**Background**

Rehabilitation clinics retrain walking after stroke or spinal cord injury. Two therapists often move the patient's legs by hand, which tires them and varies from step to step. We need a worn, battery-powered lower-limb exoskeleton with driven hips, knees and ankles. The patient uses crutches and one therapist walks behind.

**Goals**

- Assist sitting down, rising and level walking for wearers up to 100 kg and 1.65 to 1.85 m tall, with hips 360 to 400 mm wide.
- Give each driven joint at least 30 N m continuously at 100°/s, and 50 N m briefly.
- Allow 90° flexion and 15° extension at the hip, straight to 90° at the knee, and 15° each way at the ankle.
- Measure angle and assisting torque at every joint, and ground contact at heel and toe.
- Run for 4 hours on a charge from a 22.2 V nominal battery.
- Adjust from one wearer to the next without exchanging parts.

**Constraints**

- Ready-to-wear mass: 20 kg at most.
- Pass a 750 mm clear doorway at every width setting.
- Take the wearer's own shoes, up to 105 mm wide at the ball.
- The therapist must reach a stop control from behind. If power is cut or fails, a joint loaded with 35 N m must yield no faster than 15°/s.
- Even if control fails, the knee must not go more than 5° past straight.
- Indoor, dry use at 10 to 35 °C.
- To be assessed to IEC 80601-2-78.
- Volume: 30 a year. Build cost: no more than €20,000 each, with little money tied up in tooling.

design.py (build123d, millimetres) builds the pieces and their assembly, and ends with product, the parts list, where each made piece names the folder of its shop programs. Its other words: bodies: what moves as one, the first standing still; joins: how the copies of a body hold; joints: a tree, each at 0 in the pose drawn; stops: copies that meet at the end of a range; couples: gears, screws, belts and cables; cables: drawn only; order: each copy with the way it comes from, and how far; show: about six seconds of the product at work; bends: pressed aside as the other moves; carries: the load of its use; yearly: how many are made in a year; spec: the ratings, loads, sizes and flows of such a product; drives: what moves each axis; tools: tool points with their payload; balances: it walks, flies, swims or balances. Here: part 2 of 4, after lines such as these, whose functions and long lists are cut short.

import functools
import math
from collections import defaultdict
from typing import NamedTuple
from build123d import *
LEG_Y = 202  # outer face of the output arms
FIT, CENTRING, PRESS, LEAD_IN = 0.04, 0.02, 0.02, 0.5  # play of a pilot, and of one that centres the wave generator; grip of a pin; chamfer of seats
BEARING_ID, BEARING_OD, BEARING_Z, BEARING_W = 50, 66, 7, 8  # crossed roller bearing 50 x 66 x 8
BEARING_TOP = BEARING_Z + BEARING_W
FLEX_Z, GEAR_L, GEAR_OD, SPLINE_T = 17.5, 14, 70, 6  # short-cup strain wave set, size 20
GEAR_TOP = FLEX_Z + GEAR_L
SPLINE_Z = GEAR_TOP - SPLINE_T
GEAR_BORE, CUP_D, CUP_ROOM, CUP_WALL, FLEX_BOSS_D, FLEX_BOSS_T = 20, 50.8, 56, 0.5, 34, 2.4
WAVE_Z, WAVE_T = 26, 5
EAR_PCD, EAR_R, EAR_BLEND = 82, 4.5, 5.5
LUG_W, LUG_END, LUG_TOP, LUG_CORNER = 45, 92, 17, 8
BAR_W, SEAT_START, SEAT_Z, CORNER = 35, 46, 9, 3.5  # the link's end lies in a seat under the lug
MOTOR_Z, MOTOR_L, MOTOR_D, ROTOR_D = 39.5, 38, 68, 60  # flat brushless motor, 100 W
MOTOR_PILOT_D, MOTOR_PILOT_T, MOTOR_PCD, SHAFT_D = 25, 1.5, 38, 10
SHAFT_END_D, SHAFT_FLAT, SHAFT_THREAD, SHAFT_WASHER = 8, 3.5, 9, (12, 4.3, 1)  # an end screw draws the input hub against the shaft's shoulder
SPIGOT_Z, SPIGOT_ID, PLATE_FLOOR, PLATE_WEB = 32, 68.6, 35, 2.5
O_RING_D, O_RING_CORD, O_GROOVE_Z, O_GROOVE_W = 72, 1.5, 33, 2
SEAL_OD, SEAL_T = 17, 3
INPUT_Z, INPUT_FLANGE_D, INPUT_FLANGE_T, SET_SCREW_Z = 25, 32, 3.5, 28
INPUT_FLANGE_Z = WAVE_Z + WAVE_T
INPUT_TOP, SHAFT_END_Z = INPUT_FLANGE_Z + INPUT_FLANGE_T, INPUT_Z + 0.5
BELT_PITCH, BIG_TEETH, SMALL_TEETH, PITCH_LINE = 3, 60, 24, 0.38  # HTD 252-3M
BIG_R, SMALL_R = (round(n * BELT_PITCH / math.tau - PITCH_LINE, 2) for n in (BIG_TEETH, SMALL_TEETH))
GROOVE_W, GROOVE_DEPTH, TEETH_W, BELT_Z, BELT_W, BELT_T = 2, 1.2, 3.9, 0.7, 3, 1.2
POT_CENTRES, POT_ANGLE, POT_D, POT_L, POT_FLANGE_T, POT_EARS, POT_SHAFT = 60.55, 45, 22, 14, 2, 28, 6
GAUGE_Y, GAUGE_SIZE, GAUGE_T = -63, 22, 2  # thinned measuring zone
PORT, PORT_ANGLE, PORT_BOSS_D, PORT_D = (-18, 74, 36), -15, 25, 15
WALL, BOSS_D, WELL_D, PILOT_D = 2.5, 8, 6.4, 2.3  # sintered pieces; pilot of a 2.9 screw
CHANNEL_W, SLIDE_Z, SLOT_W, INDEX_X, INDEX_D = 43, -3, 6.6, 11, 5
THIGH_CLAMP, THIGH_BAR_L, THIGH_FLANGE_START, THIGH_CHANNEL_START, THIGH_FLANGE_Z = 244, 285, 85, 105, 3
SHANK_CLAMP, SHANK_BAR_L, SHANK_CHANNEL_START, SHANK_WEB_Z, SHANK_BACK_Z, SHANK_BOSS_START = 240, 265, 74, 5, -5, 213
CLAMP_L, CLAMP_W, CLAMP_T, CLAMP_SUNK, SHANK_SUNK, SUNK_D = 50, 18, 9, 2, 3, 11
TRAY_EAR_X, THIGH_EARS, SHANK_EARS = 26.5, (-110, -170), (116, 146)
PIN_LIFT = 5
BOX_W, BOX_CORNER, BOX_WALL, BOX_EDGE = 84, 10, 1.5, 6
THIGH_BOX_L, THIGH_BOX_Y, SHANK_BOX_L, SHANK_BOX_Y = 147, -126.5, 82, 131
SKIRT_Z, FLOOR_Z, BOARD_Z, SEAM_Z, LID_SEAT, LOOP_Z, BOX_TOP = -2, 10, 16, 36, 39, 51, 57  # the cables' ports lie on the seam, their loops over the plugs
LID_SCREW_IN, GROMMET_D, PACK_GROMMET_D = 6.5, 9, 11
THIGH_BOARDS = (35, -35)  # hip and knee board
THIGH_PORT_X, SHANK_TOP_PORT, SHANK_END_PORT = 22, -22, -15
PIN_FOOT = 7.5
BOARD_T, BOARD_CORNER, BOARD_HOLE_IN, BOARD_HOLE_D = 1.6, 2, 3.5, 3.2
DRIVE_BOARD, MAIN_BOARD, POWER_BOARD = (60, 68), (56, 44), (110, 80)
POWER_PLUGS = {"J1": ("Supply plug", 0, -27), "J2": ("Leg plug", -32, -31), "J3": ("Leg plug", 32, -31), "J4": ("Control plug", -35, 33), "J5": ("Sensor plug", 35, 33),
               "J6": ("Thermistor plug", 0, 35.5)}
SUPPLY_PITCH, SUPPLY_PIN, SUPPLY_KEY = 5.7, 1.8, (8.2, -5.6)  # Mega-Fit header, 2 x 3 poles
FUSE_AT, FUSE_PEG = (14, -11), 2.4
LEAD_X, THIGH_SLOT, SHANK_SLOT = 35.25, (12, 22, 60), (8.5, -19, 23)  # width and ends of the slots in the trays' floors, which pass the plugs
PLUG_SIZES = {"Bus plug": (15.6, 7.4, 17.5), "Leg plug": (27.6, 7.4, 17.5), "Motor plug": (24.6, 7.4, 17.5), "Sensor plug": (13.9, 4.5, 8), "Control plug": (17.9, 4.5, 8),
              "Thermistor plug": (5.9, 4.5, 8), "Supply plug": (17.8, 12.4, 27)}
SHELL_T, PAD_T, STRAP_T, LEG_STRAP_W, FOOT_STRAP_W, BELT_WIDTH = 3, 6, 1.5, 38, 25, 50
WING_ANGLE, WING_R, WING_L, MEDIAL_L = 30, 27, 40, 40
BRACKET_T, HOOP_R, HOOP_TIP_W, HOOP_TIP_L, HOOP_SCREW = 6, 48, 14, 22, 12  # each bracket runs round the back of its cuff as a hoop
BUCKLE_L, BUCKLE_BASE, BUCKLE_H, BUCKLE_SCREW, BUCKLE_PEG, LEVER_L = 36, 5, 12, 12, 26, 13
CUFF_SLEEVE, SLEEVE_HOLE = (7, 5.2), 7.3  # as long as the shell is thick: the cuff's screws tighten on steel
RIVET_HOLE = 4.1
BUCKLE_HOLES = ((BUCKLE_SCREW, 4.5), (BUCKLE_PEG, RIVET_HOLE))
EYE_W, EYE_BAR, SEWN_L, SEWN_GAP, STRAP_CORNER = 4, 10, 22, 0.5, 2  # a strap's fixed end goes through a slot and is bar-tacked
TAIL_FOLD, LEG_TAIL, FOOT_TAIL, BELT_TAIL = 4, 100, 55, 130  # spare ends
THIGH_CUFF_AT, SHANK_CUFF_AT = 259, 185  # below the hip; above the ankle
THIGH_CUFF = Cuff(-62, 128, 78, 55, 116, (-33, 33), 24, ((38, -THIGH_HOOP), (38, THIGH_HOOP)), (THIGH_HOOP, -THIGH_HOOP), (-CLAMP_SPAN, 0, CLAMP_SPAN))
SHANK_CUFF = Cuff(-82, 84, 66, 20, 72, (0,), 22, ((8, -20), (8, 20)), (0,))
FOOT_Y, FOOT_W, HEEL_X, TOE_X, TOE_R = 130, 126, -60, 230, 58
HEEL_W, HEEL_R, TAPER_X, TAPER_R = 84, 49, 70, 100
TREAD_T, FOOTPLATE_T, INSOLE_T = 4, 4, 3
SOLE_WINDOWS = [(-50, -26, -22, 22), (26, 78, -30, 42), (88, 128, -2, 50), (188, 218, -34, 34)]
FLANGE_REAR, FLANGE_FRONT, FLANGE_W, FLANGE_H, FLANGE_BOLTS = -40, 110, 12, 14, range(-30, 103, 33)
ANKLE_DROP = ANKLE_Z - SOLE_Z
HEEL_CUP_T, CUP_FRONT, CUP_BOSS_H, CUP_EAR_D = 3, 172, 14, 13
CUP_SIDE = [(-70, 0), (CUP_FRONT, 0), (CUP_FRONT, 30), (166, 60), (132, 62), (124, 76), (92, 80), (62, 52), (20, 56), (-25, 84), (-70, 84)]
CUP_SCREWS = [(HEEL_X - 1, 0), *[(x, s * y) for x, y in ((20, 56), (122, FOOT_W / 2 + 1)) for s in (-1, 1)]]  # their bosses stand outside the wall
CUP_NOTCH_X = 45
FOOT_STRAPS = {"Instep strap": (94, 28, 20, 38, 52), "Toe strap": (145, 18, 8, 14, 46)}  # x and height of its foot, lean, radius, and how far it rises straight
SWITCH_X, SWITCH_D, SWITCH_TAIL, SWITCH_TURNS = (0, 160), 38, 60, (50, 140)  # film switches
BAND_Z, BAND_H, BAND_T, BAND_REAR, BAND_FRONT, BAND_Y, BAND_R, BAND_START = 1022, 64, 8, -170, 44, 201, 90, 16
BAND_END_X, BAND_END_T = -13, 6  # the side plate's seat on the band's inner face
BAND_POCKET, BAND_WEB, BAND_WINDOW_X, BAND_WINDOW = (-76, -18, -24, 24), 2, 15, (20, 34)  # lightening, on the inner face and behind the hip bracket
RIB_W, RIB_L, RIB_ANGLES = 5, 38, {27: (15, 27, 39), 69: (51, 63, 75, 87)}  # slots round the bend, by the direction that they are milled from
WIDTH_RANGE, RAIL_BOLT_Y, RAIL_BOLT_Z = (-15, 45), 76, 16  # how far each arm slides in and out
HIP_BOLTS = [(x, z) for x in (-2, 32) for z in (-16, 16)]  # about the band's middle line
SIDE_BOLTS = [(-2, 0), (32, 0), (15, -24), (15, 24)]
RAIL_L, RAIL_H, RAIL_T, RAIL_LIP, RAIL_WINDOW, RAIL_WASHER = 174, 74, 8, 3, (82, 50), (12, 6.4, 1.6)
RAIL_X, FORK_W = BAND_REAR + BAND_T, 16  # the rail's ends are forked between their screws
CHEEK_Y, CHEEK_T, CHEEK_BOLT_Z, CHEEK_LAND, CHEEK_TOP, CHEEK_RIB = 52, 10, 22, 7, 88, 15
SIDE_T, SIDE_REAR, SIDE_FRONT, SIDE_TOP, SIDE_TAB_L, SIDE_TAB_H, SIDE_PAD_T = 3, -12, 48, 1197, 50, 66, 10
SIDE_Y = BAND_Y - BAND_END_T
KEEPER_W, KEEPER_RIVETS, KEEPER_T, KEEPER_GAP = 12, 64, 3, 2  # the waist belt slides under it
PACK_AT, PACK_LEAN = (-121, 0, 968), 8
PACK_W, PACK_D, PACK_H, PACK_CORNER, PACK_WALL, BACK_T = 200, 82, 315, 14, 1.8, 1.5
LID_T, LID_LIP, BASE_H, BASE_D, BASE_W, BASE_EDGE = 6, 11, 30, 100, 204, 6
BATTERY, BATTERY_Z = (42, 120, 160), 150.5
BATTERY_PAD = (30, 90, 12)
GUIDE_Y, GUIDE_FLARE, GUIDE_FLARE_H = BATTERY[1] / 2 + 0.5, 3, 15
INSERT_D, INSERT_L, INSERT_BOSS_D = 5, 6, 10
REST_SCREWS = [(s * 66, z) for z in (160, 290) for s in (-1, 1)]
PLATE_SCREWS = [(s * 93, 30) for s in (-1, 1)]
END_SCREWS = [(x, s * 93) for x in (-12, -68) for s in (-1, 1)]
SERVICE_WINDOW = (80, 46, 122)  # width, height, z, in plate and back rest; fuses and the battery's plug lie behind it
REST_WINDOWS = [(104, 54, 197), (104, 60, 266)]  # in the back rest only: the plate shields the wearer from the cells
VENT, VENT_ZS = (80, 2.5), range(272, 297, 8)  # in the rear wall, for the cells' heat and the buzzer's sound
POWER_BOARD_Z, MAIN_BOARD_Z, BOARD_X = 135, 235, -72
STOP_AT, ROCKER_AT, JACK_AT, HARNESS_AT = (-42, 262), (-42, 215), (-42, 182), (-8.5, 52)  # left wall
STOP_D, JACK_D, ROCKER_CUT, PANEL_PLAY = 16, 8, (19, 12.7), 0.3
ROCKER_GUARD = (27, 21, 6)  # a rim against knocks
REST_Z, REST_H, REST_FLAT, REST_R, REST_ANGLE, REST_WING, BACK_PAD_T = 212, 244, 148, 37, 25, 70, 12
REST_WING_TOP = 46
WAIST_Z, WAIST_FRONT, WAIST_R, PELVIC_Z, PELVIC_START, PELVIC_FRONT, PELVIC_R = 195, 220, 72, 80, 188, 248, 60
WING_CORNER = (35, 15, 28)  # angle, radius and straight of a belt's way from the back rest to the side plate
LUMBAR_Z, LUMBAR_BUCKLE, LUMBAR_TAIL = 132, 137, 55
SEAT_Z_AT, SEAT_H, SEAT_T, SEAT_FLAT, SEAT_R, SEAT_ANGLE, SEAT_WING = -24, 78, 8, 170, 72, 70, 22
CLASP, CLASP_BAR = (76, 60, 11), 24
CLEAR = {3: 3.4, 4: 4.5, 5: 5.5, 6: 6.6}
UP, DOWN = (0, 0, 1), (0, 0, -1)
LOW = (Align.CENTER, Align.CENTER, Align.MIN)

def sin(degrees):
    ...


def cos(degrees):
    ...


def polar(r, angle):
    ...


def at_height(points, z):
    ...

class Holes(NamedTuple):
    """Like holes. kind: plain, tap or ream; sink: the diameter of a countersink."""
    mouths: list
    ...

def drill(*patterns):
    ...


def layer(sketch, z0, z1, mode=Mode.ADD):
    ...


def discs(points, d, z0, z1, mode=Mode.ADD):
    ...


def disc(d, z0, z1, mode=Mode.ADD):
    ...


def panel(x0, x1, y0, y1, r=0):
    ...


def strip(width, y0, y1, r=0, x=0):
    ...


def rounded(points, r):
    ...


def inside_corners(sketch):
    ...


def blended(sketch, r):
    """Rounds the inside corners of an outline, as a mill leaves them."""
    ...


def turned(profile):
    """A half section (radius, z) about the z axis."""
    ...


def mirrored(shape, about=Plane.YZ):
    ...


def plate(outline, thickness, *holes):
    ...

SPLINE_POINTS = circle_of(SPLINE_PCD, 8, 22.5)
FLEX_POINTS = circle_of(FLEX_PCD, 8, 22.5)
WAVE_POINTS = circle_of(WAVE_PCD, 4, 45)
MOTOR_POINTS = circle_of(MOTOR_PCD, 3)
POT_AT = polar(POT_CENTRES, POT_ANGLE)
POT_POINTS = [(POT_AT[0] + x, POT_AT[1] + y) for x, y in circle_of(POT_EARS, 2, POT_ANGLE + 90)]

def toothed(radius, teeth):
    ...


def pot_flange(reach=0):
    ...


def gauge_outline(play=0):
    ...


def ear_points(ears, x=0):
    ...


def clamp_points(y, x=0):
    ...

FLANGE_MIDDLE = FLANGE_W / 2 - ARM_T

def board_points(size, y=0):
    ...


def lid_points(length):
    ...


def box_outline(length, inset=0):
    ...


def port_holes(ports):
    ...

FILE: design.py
def tray(length, boards, ears, foot, slot, ports):
    """Stands on the bar's ears; its skirt hides the bar."""
    floor = FLOOR_Z + BOX_WALL
    pins = [p for y in boards for p in board_points(DRIVE_BOARD, y)]
    with BuildPart() as part:
        layer(box_outline(length), SKIRT_Z, SEAM_Z)
        layer(box_outline(length, BOX_WALL), SKIRT_Z, SEAM_Z, Mode.SUBTRACT)
        layer(strip(LUG_W + 9, -length, length), SKIRT_Z, FLOOR_Z, Mode.SUBTRACT)
        layer(box_outline(length), FLOOR_Z, floor)
        discs(ears, BOSS_D, foot, floor)
        discs(pins, BOSS_D - 1, PIN_FOOT, BOARD_Z)
        discs(lid_points(length), BOSS_D, FLOOR_Z, SEAM_Z)
        discs(ears, CLEAR[3], foot, floor, Mode.SUBTRACT)
        discs(pins + lid_points(length), PILOT_D, PIN_FOOT, SEAM_Z, Mode.SUBTRACT)
        for s in (-1, 1):
            layer(strip(*slot, CORNER, s * (BOX_W / 2 - BOX_WALL - 0.3 - slot[0] / 2)), FLOOR_Z, floor, Mode.SUBTRACT)
        drill(*port_holes(ports))
    return part.part


THIGH_TRAY_EARS = [(x, y - THIGH_BOX_Y) for x, y in ear_points(THIGH_EARS)]
SHANK_TRAY_EARS = [(x, y - SHANK_BOX_Y) for x, y in ear_points(SHANK_EARS)]
THIGH_PORTS = [((s * THIGH_PORT_X, -THIGH_BOX_L / 2, SEAM_Z), (0, -1, 0)) for s in (-1, 1)]
SHANK_PORTS = [((x, s * SHANK_BOX_L / 2, SEAM_Z), (0, s, 0)) for x, s in ((SHANK_TOP_PORT, 1), (SHANK_END_PORT, -1))]


def make_thigh_tray():
    return tray(THIGH_BOX_L, THIGH_BOARDS, THIGH_TRAY_EARS, THIGH_FLANGE_Z, THIGH_SLOT, THIGH_PORTS)


@functools.cache
def make_right_shank_tray():
    return tray(SHANK_BOX_L, (0,), SHANK_TRAY_EARS, SHANK_WEB_Z, SHANK_SLOT, SHANK_PORTS)


def make_left_shank_tray():
    return mirrored(make_right_shank_tray())


def lid(length, ports):
    with BuildPart() as part:
        layer(box_outline(length), SEAM_Z, BOX_TOP)
        fillet(part.edges().group_by(Axis.Z)[-1], BOX_EDGE)
        with BuildPart(mode=Mode.SUBTRACT) as room:
            layer(box_outline(length, BOX_WALL), SEAM_Z, BOX_TOP - BOX_WALL)
            fillet(room.edges().group_by(Axis.Z)[-1], BOX_EDGE - BOX_WALL)
            discs(lid_points(length), BOSS_D + 1.5, SEAM_Z, BOX_TOP, Mode.SUBTRACT)
        discs(lid_points(length), WELL_D, LID_SEAT, BOX_TOP, Mode.SUBTRACT)
        discs(lid_points(length), BOARD_HOLE_D, SEAM_Z, LID_SEAT, Mode.SUBTRACT)
        drill(*port_holes(ports))
    return part.part


def make_thigh_lid():
    return lid(THIGH_BOX_L, THIGH_PORTS)


@functools.cache
def make_right_shank_lid():
    return lid(SHANK_BOX_L, SHANK_PORTS)


def make_left_shank_lid():
    return mirrored(make_right_shank_lid())


def bare_board(size, *holes):
    return plate(strip(size[0], -size[1] / 2, size[1] / 2, BOARD_CORNER), BOARD_T, Holes(at_height(board_points(size), 0), UP, BOARD_HOLE_D, BOARD_T), *holes)


def make_drive_board():
    return bare_board(DRIVE_BOARD)


def make_main_board():
    return bare_board(MAIN_BOARD)


SUPPLY_PINS = [(column * SUPPLY_PITCH, row * SUPPLY_PITCH / 2) for row in (-1, 1) for column in (-1, 0, 1)]


def make_power_board():
    _, x, y = POWER_PLUGS["J1"]
    return bare_board(POWER_BOARD, Holes([(x + a, y + b, 0) for a, b in (*SUPPLY_PINS, SUPPLY_KEY)], UP, SUPPLY_PIN, BOARD_T),
                      Holes([(s * FUSE_AT[0], FUSE_AT[1], 0) for s in (-1, 1)], UP, FUSE_PEG, BOARD_T))


# ======== Bent bands: cuffs, straps, pads and the pelvic arms

class Band(NamedTuple):
    """A strip standing on edge. Its inner face runs from start along heading; a step is a straight length or a turn (angle to the left, inner radius).
    holes: (step, along, up, diameter or a window's width and height); ends: the outline of the two end leaves, if they aren't plain;
    shapes: by step, a leaf's own outline or a turn's own width."""
    start: tuple
    heading: float
    steps: list
    thickness: float
    width: float
    holes: tuple = ()
    corner: float = 8
    ends: tuple = ()
    shapes: dict = {}

    def radius(self, step):
        """Of the inner face; negative in a turn to the right."""
        return step[1] if step[0] > 0 else -step[1] - self.thickness

    def station(self, index):
        (x, y), heading = self.start, self.heading
        for step in self.steps[:index]:
            if isinstance(step, tuple):
                angle, r = step[0], self.radius(step)
                x, y, heading = x + r * (sin(heading + angle) - sin(heading)), y - r * (cos(heading + angle) - cos(heading)), heading + angle
            else:
                x, y = x + step * cos(heading), y + step * sin(heading)
        return x, y, heading

    def after(self, steps):
        """The same band with these steps ahead of its start."""
        heading = self.heading - sum(step[0] for step in steps if isinstance(step, tuple))
        x, y, _ = self._replace(start=(0, 0), heading=heading, steps=steps).station(len(steps))
        return self._replace(start=(self.start[0] - x, self.start[1] - y), heading=heading, steps=[*steps, *self.steps])

    def plane(self, index, along=0, up=0, out=0):
        """On the inner face, with x along the band and z outward."""
        x, y, heading = self.station(index)
        return Plane((x + along * cos(heading) + out * sin(heading), y + along * sin(heading) - out * cos(heading), up), x_dir=(cos(heading), sin(heading), 0), z_dir=(sin(heading), -cos(heading), 0))

    def half_width(self, index):
        return self.shapes.get(index, self.width) / 2

    def leaf(self, index):
        """The outline of a straight step."""
        length, half, last = self.steps[index], self.width / 2, len(self.steps) - 1
        with BuildSketch() as sketch:
            if index in (0, last):
                points = self.shapes.get(index) or self.ends or ((0, -half), (length, -half), (length, half), (0, half))
                Polygon(*[(x if index else length - x, y) for x, y in (points if index else points[::-1])], align=None)
                fillet([v for v in sketch.vertices() if abs(v.X - (0 if index else length)) > 0.01], self.corner)
            else:
                before, behind = self.half_width(index - 1), self.half_width(index + 1)
                Polygon((0, -before), (length, -behind), (length, behind), (0, before), align=None)
            for step, along, up, d in self.holes:
                if step == index:
                    with Locations((along, up)):
                        RectangleRounded(*d, min(BOX_CORNER, min(d) / 3), mode=Mode.SUBTRACT) if isinstance(d, tuple) else Circle(d / 2, mode=Mode.SUBTRACT)
        return sketch.sketch

    def axis(self, index):
        plane = self.plane(index)
        return Axis(plane.origin - plane.z_dir * self.radius(self.steps[index]), UP if self.steps[index][0] > 0 else DOWN)


def bent(band, *holes):
    with BuildPart() as part:
        for index, step in enumerate(band.steps):
            plane = band.plane(index)
            if isinstance(step, tuple):
                section = Plane(plane.origin, x_dir=plane.z_dir, z_dir=plane.x_dir) * panel(0, band.thickness, -band.half_width(index), band.half_width(index))
                revolve(section.faces(), band.axis(index), abs(step[0]))
            else:
                extrude(plane * band.leaf(index), band.thickness, dir=plane.z_dir)
        drill(*holes)
    return part.part


def eye(strap_width):
    """The slot for a strap's fixed end."""
    return EYE_W, strap_width + 2


def sewn_loop(lap, angle, r):
    """The steps of a strap's fixed end: through the slot, back round the inside of the last corner, and bar-tacked behind that. lap: from the corner to the slot."""
    return [(180, SHELL_T / 2), lap + (SHELL_T - SEWN_GAP) / sin(angle), (-angle, r - SHELL_T - STRAP_T), SEWN_L]


def spare_end(length):
    """The steps of the end that comes out of a cam buckle and lies back over it."""
    return [length, (-180, TAIL_FOLD)]


def symmetric(flat, angle, r, wing, x, **sizes):
    """A back pad's band: a flat across the wearer's back at x, and a wing to each side."""
    tip = (x + r * (1 - cos(angle)) + wing * sin(angle), flat / 2 + r * sin(angle) + wing * cos(angle))
    return Band(tip, -90 - angle, [wing, (angle, r), flat, (angle, r), wing], **sizes)


WING = 6  # the step of a cuff that carries the buckles


def cuff_band(cuff):
    """From the medial end round the back of the leg to the wing; y runs inward from the bracket."""
    middle, flat_start = cuff.rear + cuff.radius, cuff.rear + HOOP_R
    holes = [(0, EYE_BAR + EYE_W / 2, z, eye(LEG_STRAP_W)) for z in cuff.straps] + [(0, MEDIAL_L - HOOP_SCREW, z, SLEEVE_HOLE) for z in cuff.hoops]
    holes += [(4, x - flat_start, z, SLEEVE_HOLE) for x, z in sorted({(x, up + z) for x, z in cuff.screws for up in cuff.hoops})]
    holes += [(4, -flat_start, z, CLEAR[6]) for z in cuff.tips]
    holes += [(WING, 2 + s, z, d) for z in cuff.straps for s, d in BUCKLE_HOLES]
    steps = [MEDIAL_L, (90, cuff.radius - SHELL_T), cuff.radius - HOOP_R, (90, HOOP_R - SHELL_T), cuff.flat_end - flat_start, (WING_ANGLE, WING_R), WING_L]
    return Band((middle + MEDIAL_L, 2 * cuff.radius - SHELL_T), 180, steps, SHELL_T, cuff.height, tuple(holes), 12)


def hoop_band(cuff, root):
    """A cuff's bracket, about the hoop's middle line. root: the outline of its flat part, about the bar."""
    flat_start, tip = cuff.rear + HOOP_R, HOOP_TIP_W / 2
    outline = [(0, -cuff.hoop_width / 2), *[(x - flat_start, z) for x, z in root], (0, cuff.hoop_width / 2)]
    steps = [HOOP_TIP_L, (90, cuff.radius), cuff.radius - HOOP_R, (90, HOOP_R), max(x for x, _ in outline)]
    shapes = {0: [(0, -tip), (HOOP_TIP_L, -tip), (HOOP_TIP_L, tip), (0, tip)], 1: HOOP_TIP_W, 4: outline}
    return Band((cuff.rear + cuff.radius + HOOP_TIP_L, 2 * cuff.radius), 180, steps, BRACKET_T, cuff.hoop_width, corner=4, shapes=shapes)


def hoop_tip(cuff):
    return cuff.rear + cuff.radius + HOOP_SCREW, 2 * cuff.radius


def hoop_holes(cuff, clamp):
    """clamp: how far the length clamp lies above the hoop."""
    x, y = hoop_tip(cuff)
    return [Holes([(0, -BRACKET_T, z) for _, z in clamp_points(clamp)], (0, 1, 0), 6, BRACKET_T, "tap"),
            Holes([(a, -BRACKET_T, z) for a, z in cuff.screws], (0, 1, 0), 5, BRACKET_T, "tap"), Holes([(x, y + BRACKET_T, 0)], (0, -1, 0), 5, BRACKET_T, "tap")]


THIGH_ROOT = [(-11, -12), (-5, -24), (46, -24), (46, 24), (-5, 24), (-11, 12)]
SHANK_ROOT = [(-8, -11), (-1, -28), (16, -28), (16, 28), (12, 36), (12, 79), (-12, 79), (-12, 26), (-22, 11)]
THIGH_BRACKET = hoop_band(THIGH_CUFF, THIGH_ROOT), *hoop_holes(THIGH_CUFF, 0)
RIGHT_SHANK_BRACKET, LEFT_SHANK_BRACKET = ((hoop_band(SHANK_CUFF, [(x, hand * z) for x, z in SHANK_ROOT[::hand]]), *hoop_holes(SHANK_CUFF, hand * (SHANK_CLAMP - SHANK_CUFF_AT))) for hand in (1, -1))


def make_thigh_cuff_bracket():
    """Carries the cuff from its outer to its inner side, and is the nut of the length clamp."""
    return bent(*THIGH_BRACKET)


@functools.cache
def make_right_shank_cuff_bracket():
    return bent(*RIGHT_SHANK_BRACKET)


def make_left_shank_cuff_bracket():
    return mirrored(make_right_shank_cuff_bracket(), Plane.XY)


def pad_band(cuff):
    shell = cuff_band(cuff)
    steps = [(s[0], s[1] - PAD_T) if isinstance(s, tuple) else s for s in shell.steps]
    return shell._replace(start=(shell.start[0], shell.start[1] - PAD_T), steps=steps, thickness=PAD_T, holes=())


def strap_band(cuff):
    """From its spare end through the buckle and round the front of the leg to the slot on the medial side."""
    shell = cuff_band(cuff)
    x, y, _ = shell.plane(WING, out=SHELL_T + BUCKLE_BASE).origin
    inner, lap = cuff.front - STRAP_T, EYE_BAR + 2
    first = (inner - x - WING_L * cos(WING_ANGLE)) / (1 - sin(WING_ANGLE))
    second = inner - shell.start[0] + EYE_BAR - lap
    across = 2 * cuff.radius - y - WING_L * sin(WING_ANGLE) - first * cos(WING_ANGLE) - second
    steps = [WING_L, (90 - WING_ANGLE, first), across, (90, second), lap, *sewn_loop(lap, 90, second)]
    return Band((x, y), WING_ANGLE, steps, STRAP_T, LEG_STRAP_W, corner=STRAP_CORNER).after(spare_end(LEG_TAIL))


def make_thigh_cuff():
    return bent(cuff_band(THIGH_CUFF))


def make_shank_cuff():
    return bent(cuff_band(SHANK_CUFF))


def make_thigh_pad():
    return bent(pad_band(THIGH_CUFF))


def make_shank_pad():
    return bent(pad_band(SHANK_CUFF))


def make_thigh_strap():
    return bent(strap_band(THIGH_CUFF))


def make_shank_strap():
    return bent(strap_band(SHANK_CUFF))


def foot_eye(name):
    """How far up the strap's line its slot ends."""
    return FOOT_STRAPS[name][4] - EYE_BAR


def foot_strap_band(name):
    """From its spare end through the buckle and over the shoe to the slot; x runs up the heel cup's side, y across the foot."""
    r, rise = FOOT_STRAPS[name][3:]
    steps = [rise, (90, r), FOOT_W + BUCKLE_BASE - 2 * r, (90, r), EYE_BAR, *sewn_loop(EYE_BAR, 90, r)]
    return Band((0, -BUCKLE_BASE), 0, steps, STRAP_T, FOOT_STRAP_W, corner=STRAP_CORNER).after(spare_end(FOOT_TAIL))


def make_instep_strap():
    return bent(foot_strap_band("Instep strap"))


def make_toe_strap():
    return bent(foot_strap_band("Toe strap"))


ARM_BEND = BAND_R - BAND_T
ARM_BAND = Band((RAIL_X, -BAND_START), -90, [BAND_Y - BAND_R - BAND_START, (90, ARM_BEND), BAND_FRONT - BAND_REAR - BAND_R], BAND_T, BAND_H, (
    *[(0, RAIL_BOLT_Y - BAND_START - sum(WIDTH_RANGE) / 2, s * RAIL_BOLT_Z, (WIDTH_RANGE[1] - WIDTH_RANGE[0] + SLOT_W + 1, SLOT_W)) for s in (-1, 1)],
    (2, BAND_WINDOW_X - BAND_REAR - BAND_R, 0, BAND_WINDOW)), 5)
PELVIC_ARM_HOLES = [Holes([(x, -BAND_Y, z) for x, z in HIP_BOLTS + SIDE_BOLTS], (0, 1, 0), 5, BAND_END_T, "tap")]
BAND_INSIDE = Plane((0, BAND_T - BAND_Y, 0), x_dir=(1, 0, 0), z_dir=(0, 1, 0))


def on_bend(angle):
    """In the middle of the pelvic arm's wall."""
    return ARM_BAND._replace(steps=[ARM_BAND.steps[0], (angle, ARM_BEND)]).plane(2, out=BAND_T / 2)


def rib_outline():
    with BuildSketch() as sketch:
        SlotOverall(RIB_L, RIB_W, rotation=90)
    return sketch.sketch


def make_pelvic_arm():
    """The ribbed band. Turned over, the right one serves on the left."""
    with BuildPart() as part:
        add(bent(ARM_BAND))
        for way, angles in RIB_ANGLES.items():
            for angle in angles:
                plane = Plane(on_bend(angle).origin, x_dir=on_bend(way).x_dir, z_dir=on_bend(way).z_dir)
                extrude(plane * rib_outline(), BAND_T, both=True, mode=Mode.SUBTRACT)
        extrude(BAND_INSIDE * panel(BAND_END_X, BAND_FRONT, -BAND_H / 2, BAND_H / 2), BAND_END_T - BAND_T, mode=Mode.SUBTRACT)
        extrude(BAND_INSIDE * panel(*BAND_POCKET, EAR_BLEND), BAND_WEB - BAND_T, mode=Mode.SUBTRACT)
        drill(*PELVIC_ARM_HOLES)
    return part.part


PACK = Pos(*PACK_AT) * Rot(0, PACK_LEAN, 0)


def cheek_front(up):
    """From the rail to the leaning back plate, at that height above the rail's middle."""
    return PACK_AT[0] + (BAND_Z + up - PACK_AT[2]) * math.tan(math.radians(PACK_LEAN)) - BACK_T / cos(PACK_LEAN) - RAIL_X - RAIL_T


CHEEK_HOLES = [
    Holes([(0, s * CHEEK_BOLT_Z, 0) for s in (-1, 1)], (1, 0, 0), 5, 9.5, "tap", True),
    *[Holes([(cheek_front(up), up, 0)], (-cos(PACK_LEAN), sin(PACK_LEAN), 0), *size)
      for up, size in ((-CHEEK_BOLT_Z, (5, 10, "tap", True)), (CHEEK_TOP - CHEEK_LAND - 2, (CLEAR[4], CHEEK_RIB)))],
]
CHEEK_FRONTS = [(PACK.inverse() * Pos(RAIL_X + RAIL_T + x, 0, BAND_Z + y)).position.Z for holes in CHEEK_HOLES[1:] for x, y, _ in holes.mouths]
CHEEK_SCREWS, RIB_SCREWS = ([(s * CHEEK_Y, z) for s in (-1, 1)] for z in CHEEK_FRONTS)  # the upper pair passes plate and rib into the shell
RIB_BACK = -BACK_T - CHEEK_RIB * cos(PACK_LEAN)


REST_WING_OUTLINE = ((0, -REST_H / 2), (REST_WING, 10 - REST_H / 2), (REST_WING, 14), (REST_WING_TOP, 44), (REST_WING_TOP, REST_H / 2 - 32), (0, REST_H / 2))
REST_BAND = symmetric(REST_FLAT, REST_ANGLE, REST_R, REST_WING, SHELL_T, thickness=SHELL_T, width=REST_H, corner=14, ends=REST_WING_OUTLINE, holes=(
    *[(leaf, along, z - REST_Z, eye(width)) for leaf, along in ((0, EYE_BAR + EYE_W / 2), (4, REST_WING - EYE_BAR - EYE_W / 2))
      for z, width in ((WAIST_Z, BELT_WIDTH), (LUMBAR_Z, LEG_STRAP_W))],
    *[(2, REST_FLAT / 2 - y, z - REST_Z, CLEAR[4]) for y, z in REST_SCREWS],
    *[(2, REST_FLAT / 2 + s * CHEEK_Y, CHEEK_FRONTS[1] - REST_Z, SUNK_D) for s in (-1, 1)],
    *[(2, REST_FLAT / 2, z - REST_Z, (width, height)) for width, height, z in (SERVICE_WINDOW, *REST_WINDOWS)]))
BACK_PAD_BAND = symmetric(REST_FLAT, REST_ANGLE, REST_R - BACK_PAD_T, REST_WING, SHELL_T + BACK_PAD_T, thickness=BACK_PAD_T, width=REST_H, corner=14, ends=REST_WING_OUTLINE)
SEAT_BAND = symmetric(SEAT_FLAT, SEAT_ANGLE, SEAT_R, SEAT_WING, SEAT_T, thickness=SEAT_T, width=SEAT_H, corner=15)


def make_back_rest():
    return bent(REST_BAND)


def make_back_pad():
    return bent(BACK_PAD_BAND)


def make_seat_pad():
    return bent(SEAT_BAND)


def from_the_wing(width, out, end):
    """A right half, from its loop in the back rest's wing along the side plate, standing out from it by out, to x = end."""
    x, y, _ = REST_BAND.plane(4, REST_WING - EYE_BAR, out=SHELL_T).origin
    angle, r, straight = WING_CORNER
    corner = [(angle, r), straight, (90 - REST_ANGLE - angle, r)]
    ahead, aside, _ = Band((0, 0), REST_ANGLE - 90, corner, STRAP_T, width).station(len(corner))
    run = (SIDE_Y + out + y + aside) / cos(REST_ANGLE)
    band = Band((x, y), REST_ANGLE - 90, [run, *corner, end - x - run * sin(REST_ANGLE) - ahead], STRAP_T, width, corner=STRAP_CORNER)
    return band.after(sewn_loop(run, angle, r)[::-1])


def to_the_clasp(r):
    """The steps round the wearer's front and the bar of the clasp's ladder lock."""
    return [(90, r), SIDE_Y - r - CLASP_BAR, (-180, STRAP_T), BELT_TAIL]  # the spare end lies back along the belt and doesn't hang


WAIST_BAND = from_the_wing(BELT_WIDTH, 0, WAIST_FRONT - WAIST_R)
WAIST_BAND = WAIST_BAND._replace(steps=WAIST_BAND.steps + to_the_clasp(WAIST_R))
PELVIC_LAP = PELVIC_FRONT - PELVIC_R - PELVIC_START + EYE_BAR
PELVIC_BAND = Band((PELVIC_START - EYE_BAR, -SIDE_Y), 0, [PELVIC_LAP, *to_the_clasp(PELVIC_R)], STRAP_T, BELT_WIDTH, corner=STRAP_CORNER).after(sewn_loop(PELVIC_LAP, 90, PELVIC_R)[::-1])
LUMBAR_BAND = from_the_wing(LEG_STRAP_W, BUCKLE_BASE, LUMBAR_BUCKLE + 2)
LUMBAR_BAND = LUMBAR_BAND._replace(steps=LUMBAR_BAND.steps + spare_end(LUMBAR_TAIL)[::-1])
BELTS = {"Waist belt": WAIST_Z, "Pelvic belt": PELVIC_Z, "Lumbar strap": LUMBAR_Z}


def make_lumbar_strap():
    return bent(LUMBAR_BAND)


def make_waist_belt():
    return bent(WAIST_BAND)


def make_pelvic_belt():
    return bent(PELVIC_BAND)


# ======== Foot. y runs toward the other foot; the flat pieces are turned over for the left.

def sole_outline(inset=0):
    side = [(HEEL_X, HEEL_W / 2), (TAPER_X, FOOT_W / 2), (TOE_X, FOOT_W / 2)]
    with BuildSketch() as sketch:
        Polygon(*[(x, -y) for x, y in side], *side[::-1], align=None)
        for (x, _), r in zip(side, (HEEL_R, TAPER_R, TOE_R)):
            fillet([v for v in sketch.vertices() if abs(v.X - x) < 0.01], r)
        if inset:
            offset(amount=-inset)
    return sketch.sketch


FLANGE_POINTS = [(x, FOOT_Y - LEG_Y - FLANGE_MIDDLE) for x in FLANGE_BOLTS]


def foot_outline(bolt, screw):
    """Its edge runs out from the flange's tip to the ball, to spread the push-off."""
    edge = FLANGE_POINTS[0][1] - FLANGE_W / 2 - 1
    with BuildSketch() as sketch:
        add(sole_outline())
        add(rounded([(FLANGE_REAR - 1, edge), (FLANGE_FRONT + 10, edge), (CUP_FRONT + 14, -FOOT_W / 2 + 3), (CUP_FRONT + 14, 0), (FLANGE_REAR - 1, 0)], CORNER))
        with Locations(*CUP_SCREWS):
            Circle(CUP_EAR_D / 2)
        fillet(inside_corners(sketch), CORNER)
        with Locations(*FLANGE_POINTS):
            Circle(bolt / 2, mode=Mode.SUBTRACT)
        with Locations(*CUP_SCREWS):
            Circle(screw / 2, mode=Mode.SUBTRACT)
        for window in SOLE_WINDOWS:
            add(panel(*window, BOX_CORNER), mode=Mode.SUBTRACT)
    return sketch.sketch


def make_footplate():
    return plate(foot_outline(CLEAR[5], 3.8), FOOTPLATE_T)


def make_tread():
    return plate(foot_outline(10.5, 7.2), TREAD_T)


def make_insole():
    return plate(sole_outline(10), INSOLE_T)


def strap_frame(name, hand=1):
    x, z, lean = FOOT_STRAPS[name][:3]
    return Plane((x, -hand * FOOT_W / 2, z), x_dir=(sin(lean), 0, cos(lean)), z_dir=(-hand * cos(lean), 0, hand * sin(lean))).location


FOOT_BUCKLE = Plane((BUCKLE_L + 2, 0, 0), x_dir=(-1, 0, 0), z_dir=(0, -1, 0)).location


def make_heel_cup():
    """Both walls have the holes for a buckle and the slot for a strap, so that it serves either foot."""
    with BuildPart() as part:
        layer(sole_outline(), 0, ANKLE_DROP)
        layer(sole_outline(HEEL_CUP_T), 0, ANKLE_DROP, Mode.SUBTRACT)
        with BuildSketch(Plane.XZ) as side:
            Polygon(*CUP_SIDE, align=None)
            fillet([v for v in side.vertices() if v.Y > 1], 12)
        extrude(amount=FOOT_W, both=True, mode=Mode.INTERSECT)
        discs(CUP_SCREWS, BOSS_D - 0.4, 0, CUP_BOSS_H)
        discs(CUP_SCREWS, 2.8, 0, CUP_BOSS_H, Mode.SUBTRACT)
        layer(strip(10, -FOOT_W, FOOT_W, x=CUP_NOTCH_X), 0, 6, Mode.SUBTRACT)
        for name in FOOT_STRAPS:
            buckle = strap_frame(name) * FOOT_BUCKLE
            drill(*[Holes([tuple((buckle * Pos(s, 0, 1)).position)], (0, 1, 0), d, FOOT_W + 2) for s, d in BUCKLE_HOLES])
            with Locations(strap_frame(name) * Pos(foot_eye(name) - EYE_W / 2, FOOT_W / 2)):
                Box(EYE_W, FOOT_W + 2, eye(FOOT_STRAP_W)[1], mode=Mode.SUBTRACT)
    return part.part


# ======== Pelvic frame and pack

RAIL_HOLES = [
    Holes([(a * RAIL_BOLT_Y, b * RAIL_BOLT_Z, 0) for a in (-1, 1) for b in (-1, 1)], DOWN, 6, RAIL_T, "tap"),
    Holes([(a * CHEEK_Y, b * CHEEK_BOLT_Z, 0) for a in (-1, 1) for b in (-1, 1)], DOWN, CLEAR[5], RAIL_T, sink=11.2),
]


def make_cross_rail():
    """The pelvic arms slide between its lips; z points to the rear."""
    with BuildPart() as part:
        layer(strip(RAIL_L, -RAIL_H / 2, RAIL_H / 2, CORNER), -RAIL_T, RAIL_LIP)
        layer(strip(2 * RAIL_L, -BAND_H / 2 - 0.2, BAND_H / 2 + 0.2), 0, RAIL_LIP, Mode.SUBTRACT)
        layer(strip(RAIL_WINDOW[0], -RAIL_WINDOW[1] / 2, RAIL_WINDOW[1] / 2, LUG_CORNER), -RAIL_T, 0, Mode.SUBTRACT)
        for s in (-1, 1):
            layer(panel(s * (CHEEK_Y + CHEEK_T), s * RAIL_L, -FORK_W / 2, FORK_W / 2, EAR_BLEND + 1), -RAIL_T, 0, Mode.SUBTRACT)
        drill(*RAIL_HOLES)
    return part.part


def make_rail_cheek():
    """Its rib is clamped between the back plate and a boss of the pack's shell."""
    half, window = CHEEK_BOLT_Z + CHEEK_LAND, CHEEK_BOLT_Z - CHEEK_LAND
    top = cheek_front(CHEEK_TOP)
    outline = rounded([(0, -half), (cheek_front(-half), -half), (top, CHEEK_TOP), (top - CHEEK_RIB, CHEEK_TOP), (cheek_front(half) - CHEEK_RIB, half), (0, half)], 2)
    with BuildPart() as part:
        layer(blended(outline, EAR_BLEND), -CHEEK_T / 2, CHEEK_T / 2)
        layer(panel(CHEEK_LAND, cheek_front(-window) - CHEEK_LAND, -window, window, CHEEK_LAND), -CHEEK_T, CHEEK_T, Mode.SUBTRACT)
        drill(*CHEEK_HOLES)
    return part.part


def back_plate_outline():
    with BuildSketch() as sketch:
        add(strip(PACK_W, -BASE_H, PACK_H, BASE_EDGE))
        width, height, z = SERVICE_WINDOW
        add(strip(width, z - height / 2, z + height / 2, BOX_CORNER), mode=Mode.SUBTRACT)
        with Locations(*REST_SCREWS, *PLATE_SCREWS, *RIB_SCREWS):
            Circle(CLEAR[4] / 2, mode=Mode.SUBTRACT)
        with Locations(*CHEEK_SCREWS):
            Circle(CLEAR[5] / 2, mode=Mode.SUBTRACT)
    return sketch.sketch


def make_back_plate():
    return plate(back_plate_outline(), BACK_T)


ON_SIDE_PLATE = Pos(PACK_AT[0], PACK_AT[2] - BAND_Z) * Rot(0, 0, -PACK_LEAN)  # the belts lean with the pack
KEEPER_X = round((ON_SIDE_PLATE.inverse() * Pos((SIDE_REAR + SIDE_FRONT) / 2, SIDE_TOP - BAND_Z - BELT_WIDTH)).position.X)

def side_outline(pad=False):
    """About the band's middle line."""
    with BuildSketch() as sketch:
        add(panel(SIDE_REAR, SIDE_FRONT, 2 - BAND_H / 2, SIDE_TOP - BAND_Z))
        fillet(sketch.vertices().group_by(Axis.Y)[-1], (SIDE_FRONT - SIDE_REAR) / 2 - 4)
        fillet(sketch.vertices().group_by(Axis.Y)[0], CORNER)
        add(ON_SIDE_PLATE * panel(PELVIC_START - SIDE_TAB_L, PELVIC_START, PELVIC_Z - SIDE_TAB_H / 2, PELVIC_Z + SIDE_TAB_H / 2, LUG_CORNER))
        fillet(inside_corners(sketch), CORNER)
        with Locations(*SIDE_BOLTS):
            Circle((SUNK_D if pad else CLEAR[5]) / 2, mode=Mode.SUBTRACT)
        if not pad:
            with Locations(*HIP_BOLTS):  # room for the hip screws' tips
                Circle(CLEAR[6] / 2, mode=Mode.SUBTRACT)
            with Locations(ON_SIDE_PLATE):
                with Locations((PELVIC_START - EYE_BAR - EYE_W / 2, PELVIC_Z)):
                    RectangleRounded(*eye(BELT_WIDTH), 1.5, mode=Mode.SUBTRACT)
                for x, z, d in (*[(LUMBAR_BUCKLE - s, LUMBAR_Z, d) for s, d in BUCKLE_HOLES], *[(KEEPER_X, WAIST_Z + s * KEEPER_RIVETS / 2, RIVET_HOLE) for s in (-1, 1)]):
                    with Locations((x, z)):
                        Circle(d / 2, mode=Mode.SUBTRACT)
    return sketch.sketch


def make_belt_keeper():
    with BuildPart() as part:
        layer(strip(KEEPER_W, -(KEEPER_RIVETS + KEEPER_W) / 2, (KEEPER_RIVETS + KEEPER_W) / 2, KEEPER_W / 2 - 0.5), 0, KEEPER_T)
        layer(strip(KEEPER_W, -BELT_WIDTH / 2 - 3, BELT_WIDTH / 2 + 3), KEEPER_T, KEEPER_GAP + WALL)
        layer(strip(KEEPER_W, -BELT_WIDTH / 2 - 0.5, BELT_WIDTH / 2 + 0.5), 0, KEEPER_GAP, Mode.SUBTRACT)
        discs([(0, s * KEEPER_RIVETS / 2) for s in (-1, 1)], RIVET_HOLE, 0, KEEPER_T, Mode.SUBTRACT)
    return part.part


def make_side_plate():
    return plate(side_outline(), SIDE_T)


def make_side_pad():
    return plate(side_outline(pad=True), SIDE_PAD_T)


def pack_outline(depth=PACK_D, width=PACK_W, inset=0, front=-BACK_T):
    with BuildSketch() as sketch:
        add(panel(inset - depth, front, inset - width / 2, width / 2 - inset))
        fillet(sketch.vertices().group_by(Axis.X)[0], PACK_CORNER - inset)
    return sketch.sketch


ON_REAR_WALL = Plane((BOARD_X, 0, 0), x_dir=(0, 1, 0), z_dir=(1, 0, 0))
PACK_BOARD_POINTS = board_points(POWER_BOARD, POWER_BOARD_Z) + board_points(MAIN_BOARD, MAIN_BOARD_Z)
FRONT_INSERTS = at_height(REST_SCREWS + PLATE_SCREWS, -BACK_T) + at_height(RIB_SCREWS, RIB_BACK)


def guide_section(face, away):
    """A guide of the battery; it flares at the top."""
    side = [(face, BATTERY_Z - WALL), (face, PACK_H - GUIDE_FLARE_H), (face + away * GUIDE_FLARE, PACK_H)]
    return rounded([*[(x + away * PACK_WALL, z) for x, z in side], *side[::-1]][::away], 0)


def make_pack_shell():
    """Open to the back plate, the lid and the base. Inside are the battery's guides and shelf."""
    rear, boss_l = PACK_WALL - PACK_D, INSERT_L + 6
    with BuildPart() as part:
        layer(pack_outline(), 0, PACK_H)
        layer(pack_outline(inset=PACK_WALL, front=0), 0, PACK_H, Mode.SUBTRACT)
        for s in (-1, 1):
            extrude(Plane.YZ.offset(rear) * guide_section(s * GUIDE_Y, s), -BACK_T - rear, dir=(1, 0, 0))
            extrude(Plane.XZ.offset(-s * (GUIDE_Y - 4)) * guide_section(-BACK_T - BATTERY[0] - 1, -1), 4 + PACK_WALL / 2, dir=(0, s, 0))
        layer(panel(-BATTERY[0] - 5, -BACK_T, -GUIDE_Y, GUIDE_Y), BATTERY_Z - WALL, BATTERY_Z)
        layer(panel(-BATTERY[0] - 5, -12, -14, 14), BATTERY_Z - WALL, BATTERY_Z, Mode.SUBTRACT)
        for y, z in RIB_SCREWS:  # gussets under the shelf pass the back rest's load to the cheeks' ribs
            gusset = rounded([(RIB_BACK, z), (RIB_BACK, BATTERY_Z - WALL), (-BATTERY[0] - 5, BATTERY_Z - WALL), (RIB_BACK - boss_l, z)], 0)
            extrude(Plane.XZ.offset(-y) * gusset, GUIDE_Y + PACK_WALL - CHEEK_Y, dir=(0, y, 0))
        for z in (162, 232):  # windows in the guides; the switches' leads pass the lower left one
            layer(panel(rear + 6, -BATTERY[0] - 7, -GUIDE_Y - 2 * PACK_WALL, GUIDE_Y + 2 * PACK_WALL), z, z + 60, Mode.SUBTRACT)
        for z in (0, PACK_H - boss_l):
            discs(END_SCREWS, INSERT_BOSS_D + 2, z, z + boss_l)
        with Locations(*[Plane((x, y, z), z_dir=(-1, 0, 0)) for y, z, x in FRONT_INSERTS]):
            Cylinder(INSERT_BOSS_D / 2 + 0.4, boss_l, align=LOW)
        with Locations(*[Plane((BOARD_X, y, z), z_dir=(-1, 0, 0)) for y, z in PACK_BOARD_POINTS]):
            Cylinder(BOSS_D / 2 - 0.5, BOARD_X - rear, align=LOW)
        drill(Holes([(BOARD_X, y, z) for y, z in PACK_BOARD_POINTS], (-1, 0, 0), PILOT_D, 8.7),
              Holes([(x, y, z) for y, z, x in FRONT_INSERTS], (-1, 0, 0), INSERT_D, boss_l - 2),
              Holes(at_height(END_SCREWS, 0), UP, INSERT_D, boss_l - 2),
              Holes(at_height(END_SCREWS, PACK_H), DOWN, INSERT_D, boss_l - 2),
              Holes([(HARNESS_AT[0], -PACK_W, HARNESS_AT[1])], (0, 1, 0), PACK_GROMMET_D, 2 * PACK_W),
              *[Holes([(x, PACK_W / 2, z)], (0, -1, 0), d + PANEL_PLAY, 2 * PACK_WALL) for (x, z), d in ((STOP_AT, STOP_D), (JACK_AT, JACK_D))])
        with Locations((0, 0, HARNESS_AT[1])):  # the harnesses are laid in from the front, and the back plate shuts them in
            Box(-2 * HARNESS_AT[0], 2 * PACK_W, PACK_GROMMET_D, mode=Mode.SUBTRACT)
        with Locations(*[(rear, 0, z) for z in VENT_ZS]):
            Box(4 * PACK_WALL, *VENT, mode=Mode.SUBTRACT)
        with BuildSketch(Plane((ROCKER_AT[0], PACK_W / 2, ROCKER_AT[1]), x_dir=(1, 0, 0), z_dir=(0, 1, 0))):
            RectangleRounded(*ROCKER_GUARD[:2], CORNER)
            RectangleRounded(*[size - 2 * WALL + 1 for size in ROCKER_GUARD[:2]], 1, mode=Mode.SUBTRACT)
        extrude(amount=ROCKER_GUARD[2])
        with Locations((ROCKER_AT[0], PACK_W / 2, ROCKER_AT[1])):
            Box(ROCKER_CUT[0] + PANEL_PLAY, 4 * PACK_WALL, ROCKER_CUT[1] + PANEL_PLAY, mode=Mode.SUBTRACT)
        with Locations(PACK.inverse() * Pos(BAND_REAR + BAND_T / 2, 0, BAND_Z)):  # the pelvic arms pass here
            Box(BAND_T + 2, 2 * PACK_W, BAND_H + 2, mode=Mode.SUBTRACT)
        with Locations(*[PACK.inverse() * Pos(BAND_REAR, y, BAND_Z + z) * Rot(0, -90, 0) for y, z, _ in RAIL_HOLES[0].mouths]):  # a key reaches their screws
            Cylinder(RAIL_WASHER[0] / 2 + 0.5, PACK_D, align=LOW, mode=Mode.SUBTRACT)
    return part.part


def make_pack_lid():
    with BuildPart() as part:
        layer(pack_outline(front=0), PACK_H, PACK_H + LID_T)
        layer(pack_outline(PACK_D + LID_LIP, PACK_W - 2 * PACK_CORNER, front=-PACK_D / 2), PACK_H + WALL, PACK_H + LID_T)
        fillet(part.edges().group_by(Axis.Z)[-1], 1.5)
        with BuildPart(mode=Mode.SUBTRACT):
            layer(pack_outline(inset=PACK_WALL, front=-BACK_T - PACK_WALL), PACK_H, PACK_H + LID_T - PACK_WALL)
            discs(END_SCREWS, INSERT_BOSS_D + 2, PACK_H, PACK_H + LID_T, Mode.SUBTRACT)
        discs(END_SCREWS, CLEAR[4], PACK_H, PACK_H + LID_T, Mode.SUBTRACT)
        discs(END_SCREWS, 8.4, PACK_H + LID_T - 2, PACK_H + LID_T, Mode.SUBTRACT)
    return part.part


def make_battery_pad():
    return plate(strip(BATTERY_PAD[0], -BATTERY_PAD[1] / 2, BATTERY_PAD[1] / 2, CORNER), BATTERY_PAD[2])


BASE_SEAT = 4


def make_pack_base():
    with BuildPart() as part:
        layer(pack_outline(BASE_D, BASE_W), -BASE_H, 0)
        fillet([e for e in part.edges().group_by(Axis.Z)[0] if e.center().X < -BACK_T - 1], BASE_EDGE)
        fillet([e for e in part.edges().group_by(Axis.Z)[-1] if e.center().X < -BACK_T - 1], 2)
        with BuildPart(mode=Mode.SUBTRACT) as room:
            layer(pack_outline(BASE_D, BASE_W, PACK_WALL, -BACK_T - PACK_WALL), PACK_WALL - BASE_H, -PACK_WALL)
            fillet([e for e in room.edges().group_by(Axis.Z)[0] if e.center().X < -BACK_T - PACK_WALL - 1], BASE_EDGE - PACK_WALL)
            layer(pack_outline(inset=BOSS_D, front=-BACK_T - PACK_WALL), -PACK_WALL, 0)
            discs(END_SCREWS, INSERT_BOSS_D + 3, -BASE_H, 0, Mode.SUBTRACT)
        discs(END_SCREWS, CLEAR[4], -BASE_SEAT, 0, Mode.SUBTRACT)
        discs(END_SCREWS, 8.4, -BASE_H, -BASE_SEAT, Mode.SUBTRACT)
    return part.part


# ======== Bought units

def ring(od, bore, z0, z1):
    return turned([(bore / 2, z0), (od / 2, z0), (od / 2, z1), (bore / 2, z1)])


def make_bearing_outer_ring():
    return ring(BEARING_OD, (BEARING_ID + BEARING_OD) / 2, BEARING_Z, BEARING_TOP)


def make_bearing_inner_ring():
    return ring((BEARING_ID + BEARING_OD) / 2 - 0.1, BEARING_ID, BEARING_Z, BEARING_TOP)


def make_circular_spline():
    with BuildPart() as part:
        add(ring(GEAR_OD - CENTRING / 2, CUP_D + 0.2, SPLINE_Z, GEAR_TOP))
        discs(SPLINE_POINTS, CLEAR[3], SPLINE_Z, GEAR_TOP, Mode.SUBTRACT)
    return part.part


def make_flexspline():
    r, boss = CUP_D / 2, FLEX_BOSS_D / 2
    with BuildPart() as part:
        add(turned([(GEAR_BORE / 2, FLEX_Z), (r, FLEX_Z), (r, GEAR_TOP), (r - CUP_WALL, GEAR_TOP), (r - CUP_WALL, FLEX_Z + CUP_WALL), (boss, FLEX_Z + CUP_WALL),
                    (boss, FLEX_Z + FLEX_BOSS_T), (GEAR_BORE / 2, FLEX_Z + FLEX_BOSS_T)]))
        discs(FLEX_POINTS, CLEAR[4], FLEX_Z, GEAR_TOP, Mode.SUBTRACT)
    return part.part


def make_wave_generator():
    with BuildPart() as part:
        add(ring(CUP_D - 2 * CUP_WALL - 0.2, GEAR_BORE, WAVE_Z, WAVE_Z + WAVE_T))
        discs(WAVE_POINTS, CLEAR[3], WAVE_Z, GEAR_TOP, Mode.SUBTRACT)
    return part.part


HALL_BOARD_Z = MOTOR_Z + 7
MOTOR_THREAD = 6


def make_motor_stator():
    with BuildPart() as part:
        disc(MOTOR_PILOT_D - CENTRING / 2, MOTOR_Z - MOTOR_PILOT_T, MOTOR_Z)
        disc(ROTOR_D - 10, MOTOR_Z, MOTOR_Z + MOTOR_L - 4)
        disc(MOTOR_D, HALL_BOARD_Z, HALL_BOARD_Z + BOARD_T)
        layer(strip(22, 0, MOTOR_D / 2 + 8), HALL_BOARD_Z, HALL_BOARD_Z + BOARD_T)
        layer(strip(20, MOTOR_D / 2 + 1, MOTOR_D / 2 + 8), HALL_BOARD_Z - 5, HALL_BOARD_Z)
        disc(SHAFT_D + 0.06, MOTOR_Z - MOTOR_PILOT_T, MOTOR_Z + MOTOR_L, Mode.SUBTRACT)
        discs(MOTOR_POINTS, 4, MOTOR_Z, MOTOR_Z + MOTOR_THREAD + 1, Mode.SUBTRACT)
    return part.part


def make_motor_rotor():
    top, r, skirt, shaft, end = MOTOR_Z + MOTOR_L, ROTOR_D / 2, HALL_BOARD_Z + 3, (SHAFT_D - CENTRING) / 2, (SHAFT_END_D - CENTRING / 2) / 2
    with BuildPart() as part:
        add(turned([(0, SHAFT_END_Z), (end, SHAFT_END_Z), (end, INPUT_TOP), (shaft, INPUT_TOP), (shaft, top - 3.9), (r - 4, top - 3.9), (r - 4, skirt), (r, skirt), (r, top - 2), (r - 2, top), (0, top)]))
        layer(strip(SHAFT_D, SHAFT_FLAT, SHAFT_D), INPUT_Z, INPUT_FLANGE_Z + 1, Mode.SUBTRACT)
        disc(4, INPUT_Z, SHAFT_END_Z + SHAFT_THREAD, Mode.SUBTRACT)
    return part.part


def make_shaft_seal():
    return ring(SEAL_OD, SHAFT_D, PLATE_FLOOR, PLATE_FLOOR + SEAL_T)


def make_o_ring():
    with BuildPart() as part:
        Torus((O_RING_D + O_RING_CORD) / 2, O_RING_CORD / 2)
    return part.part


def make_potentiometer():
    with BuildPart() as part:
        layer(pot_flange(), BEARING_Z, BEARING_Z + POT_FLANGE_T)
        discs([POT_AT], POT_D, BEARING_Z, BEARING_Z + POT_L)
        discs([POT_AT], POT_SHAFT + 0.06, BEARING_Z, BEARING_Z + POT_L - 4, Mode.SUBTRACT)
        with BuildSketch(Plane.XY.offset(BEARING_Z)):  # slots tension the belt
            with Locations(*POT_POINTS):
                SlotCenterToCenter(1.5, CLEAR[3], rotation=90 - POT_ANGLE)
        extrude(amount=POT_FLANGE_T, mode=Mode.SUBTRACT)
    return part.part


def d_section(d=POT_SHAFT):
    with BuildSketch() as sketch:
        Circle(d / 2)
        add(strip(POT_SHAFT, POT_SHAFT / 2 - 0.5, POT_SHAFT), mode=Mode.SUBTRACT)
    return sketch.sketch


def make_potentiometer_shaft():
    with BuildPart() as part:
        layer(d_section(), BELT_Z, BELT_Z + BELT_W)
        disc(POT_SHAFT, BELT_Z + BELT_W, BEARING_Z + POT_L - 4.05)
    return part.part


def make_sensor_pulley():
    """Slips on: the flat drives it, and retaining compound takes up the play."""
    with BuildPart() as part:
        layer(toothed(SMALL_R, SMALL_TEETH), BELT_Z, BELT_Z + BELT_W)
        layer(d_section(POT_SHAFT + FIT / 2), BELT_Z, BELT_Z + BELT_W, Mode.SUBTRACT)
    return part.part


def belt_loop(more):
    wrap = math.degrees(math.acos((BIG_R - SMALL_R) / POT_CENTRES))
    big = [polar(BIG_R + more, POT_ANGLE + a) for a in (wrap, 180, -wrap)]
    small = [(POT_AT[0] + x, POT_AT[1] + y) for x, y in (polar(SMALL_R + more, POT_ANGLE + a) for a in (-wrap, 0, wrap))]
    with BuildSketch() as sketch:
        with BuildLine():
            ThreePointArc(*big)
            Line(big[2], small[0])
            ThreePointArc(*small)
            Line(small[2], big[0])
        make_face()
    return sketch.sketch


def make_sensor_belt():
    with BuildPart() as part:
        layer(belt_loop(BELT_T), BELT_Z, BELT_Z + BELT_W)
        layer(belt_loop(0), BELT_Z, BELT_Z + BELT_W, Mode.SUBTRACT)
    return part.part


def make_gauge_bridge():
    return plate(gauge_outline(play=0.6), GAUGE_T - 0.2)


def make_plunger_body():
    with BuildPart() as part:
        disc(8, -8, 0)
        with BuildSketch():
            RegularPolygon(5, 6, major_radius=False)
        extrude(amount=5)
        disc(INDEX_D + 0.03, -8, 5, Mode.SUBTRACT)
    return part.part


def make_plunger_pin():
    r, tip = (INDEX_D - 0.05) / 2, -CLAMP_T - PIN_LIFT + 1
    return turned([(0, tip), (r - 0.5, tip), (r, tip + 0.5), (r, 5), (5, 5), (5, 8), (8, 11), (8, 14), (6, 15), (0, 15)])


def buckle_body(width):
    with BuildPart() as part:
        layer(panel(0, BUCKLE_L, -width / 2 - 4, width / 2 + 4, 3), 0, BUCKLE_H)
        chamfer(part.edges().group_by(Axis.Z)[-1], 1.5)
        layer(panel(-1, BUCKLE_L + 1, -width / 2 - 0.3, width / 2 + 0.3), BUCKLE_BASE, BUCKLE_BASE + STRAP_T, Mode.SUBTRACT)
        layer(panel(-1, LEVER_L, -width / 2 - 0.3, width / 2 + 0.3), BUCKLE_BASE, BUCKLE_H, Mode.SUBTRACT)
        discs([(BUCKLE_SCREW, 0)], 4, 0, BUCKLE_BASE, Mode.SUBTRACT)
        discs([(BUCKLE_PEG, 0)], RIVET_HOLE - 0.4, -2.5, 0)
    return part.part


def buckle_lever(width):
    with BuildPart() as part:
        layer(panel(0, LEVER_L, -width / 2 - 0.3, width / 2 + 0.3), BUCKLE_BASE + STRAP_T, BUCKLE_H + 2)
        fillet(part.edges().group_by(Axis.Z)[-1].filter_by(Axis.Y), 4)
        layer(panel(LEVER_L - 4, LEVER_L, -width / 2, width / 2), BUCKLE_BASE + STRAP_T - 0.4, BUCKLE_H - 3)  # the cam bites into the webbing
    return part.part


def make_belt_clasp():
    """Side-release buckle with a ladder lock at each end; x along the belt."""
    length, height, thick = CLASP
    middle, half = 2 * STRAP_T, BELT_WIDTH / 2 + 0.3
    with BuildPart() as part:
        layer(strip(length, -height / 2, height / 2, LUG_CORNER), middle - thick / 2, middle + thick / 2)
        chamfer(part.edges().group_by(Axis.Z)[-1], 2)
        for s in (-1, 1):
            layer(panel(s * CLASP_BAR, s * length, -half, half), 0, 2 * middle, Mode.SUBTRACT)
            layer(strip(8, -half, half, x=s * CLASP_BAR), -thick, thick, Mode.SUBTRACT)
            with Locations(Plane((s * CLASP_BAR, 0, middle), z_dir=(0, 1, 0))):
                Cylinder(STRAP_T, 2 * half + 2)
        layer(strip(1, -height, height, x=12), middle + thick / 2 - 1, thick, Mode.SUBTRACT)
    return part.part


def make_foot_switch():
    with BuildPart() as part:
        disc(SWITCH_D, 0, 0.5)
        layer(panel(0, SWITCH_TAIL, -3.5, 3.5), 0, 0.5)
    return part.part


def grommet(hole, wall, bore):
    """z = 0 is the wall's outer face."""
    r = hole / 2
    return turned([(bore / 2, -wall - 1.5), (r, -wall - 1.5), (r + 1, -wall), (r, -wall), (r, 0), (r + 1.5, 0), (r + 1.5, 1.5), (bore / 2 + 1, 4), (bore / 2, 4)])


def seam_grommet(hole, wall, bore):
    """With a flange on each side, for a port that a seam closes."""
    r = hole / 2
    return turned([(bore / 2, -wall - 1.5), (r + 1.5, -wall - 1.5), (r + 1.5, -wall), (r, -wall), (r, 0), (r + 1.5, 0), (r + 1.5, 1.5), (bore / 2 + 1, 4), (bore / 2, 4)])


def make_drive_socket():
    return turned([(3, -12), (PORT_D / 2 - 0.5, -12), (PORT_D / 2, -11.5), (PORT_D / 2, 0), (9, 0), (9, 2), (6, 2), (6, -6), (3, -6)])


def make_drive_plug():
    return turned([(3, -6), (6, -6), (6, 2), (7, 2), (7, 10), (7.5, 10), (7.5, 18), (7, 18), (7, 28), (5, 34), (3, 34)])


def board_plug(name):
    length, width, height = PLUG_SIZES[name]
    with BuildPart() as part:
        Box(length, width, 0.6 * height, align=LOW)
        Box(length - 2, width - 1, height, align=LOW)
        with Locations((0, width / 2, 0.4 * height)):  # latch and key
            Box(4, 1.6, 0.5 * height, align=LOW)
    return part.part


def make_battery():
    with BuildPart() as part:
        Box(*BATTERY, align=LOW)
        fillet(part.edges().filter_by(Axis.Z), 2)
        layer(strip(BATTERY[0] - 6, BATTERY_PAD[1] / 2 + 2, BATTERY[1] / 2 - 2, 2), BATTERY[2], BATTERY[2] + 1.5)  # its pull loop, folded flat
    return part.part


def make_stop_button():
    return turned([(0, -30), (7, -30), (7, -12), (STOP_D / 2, -12), (STOP_D / 2, 0), (12, 0), (12, 4), (7, 4), (7, 10), (15, 12), (15, 17), (10, 20), (0, 21)])
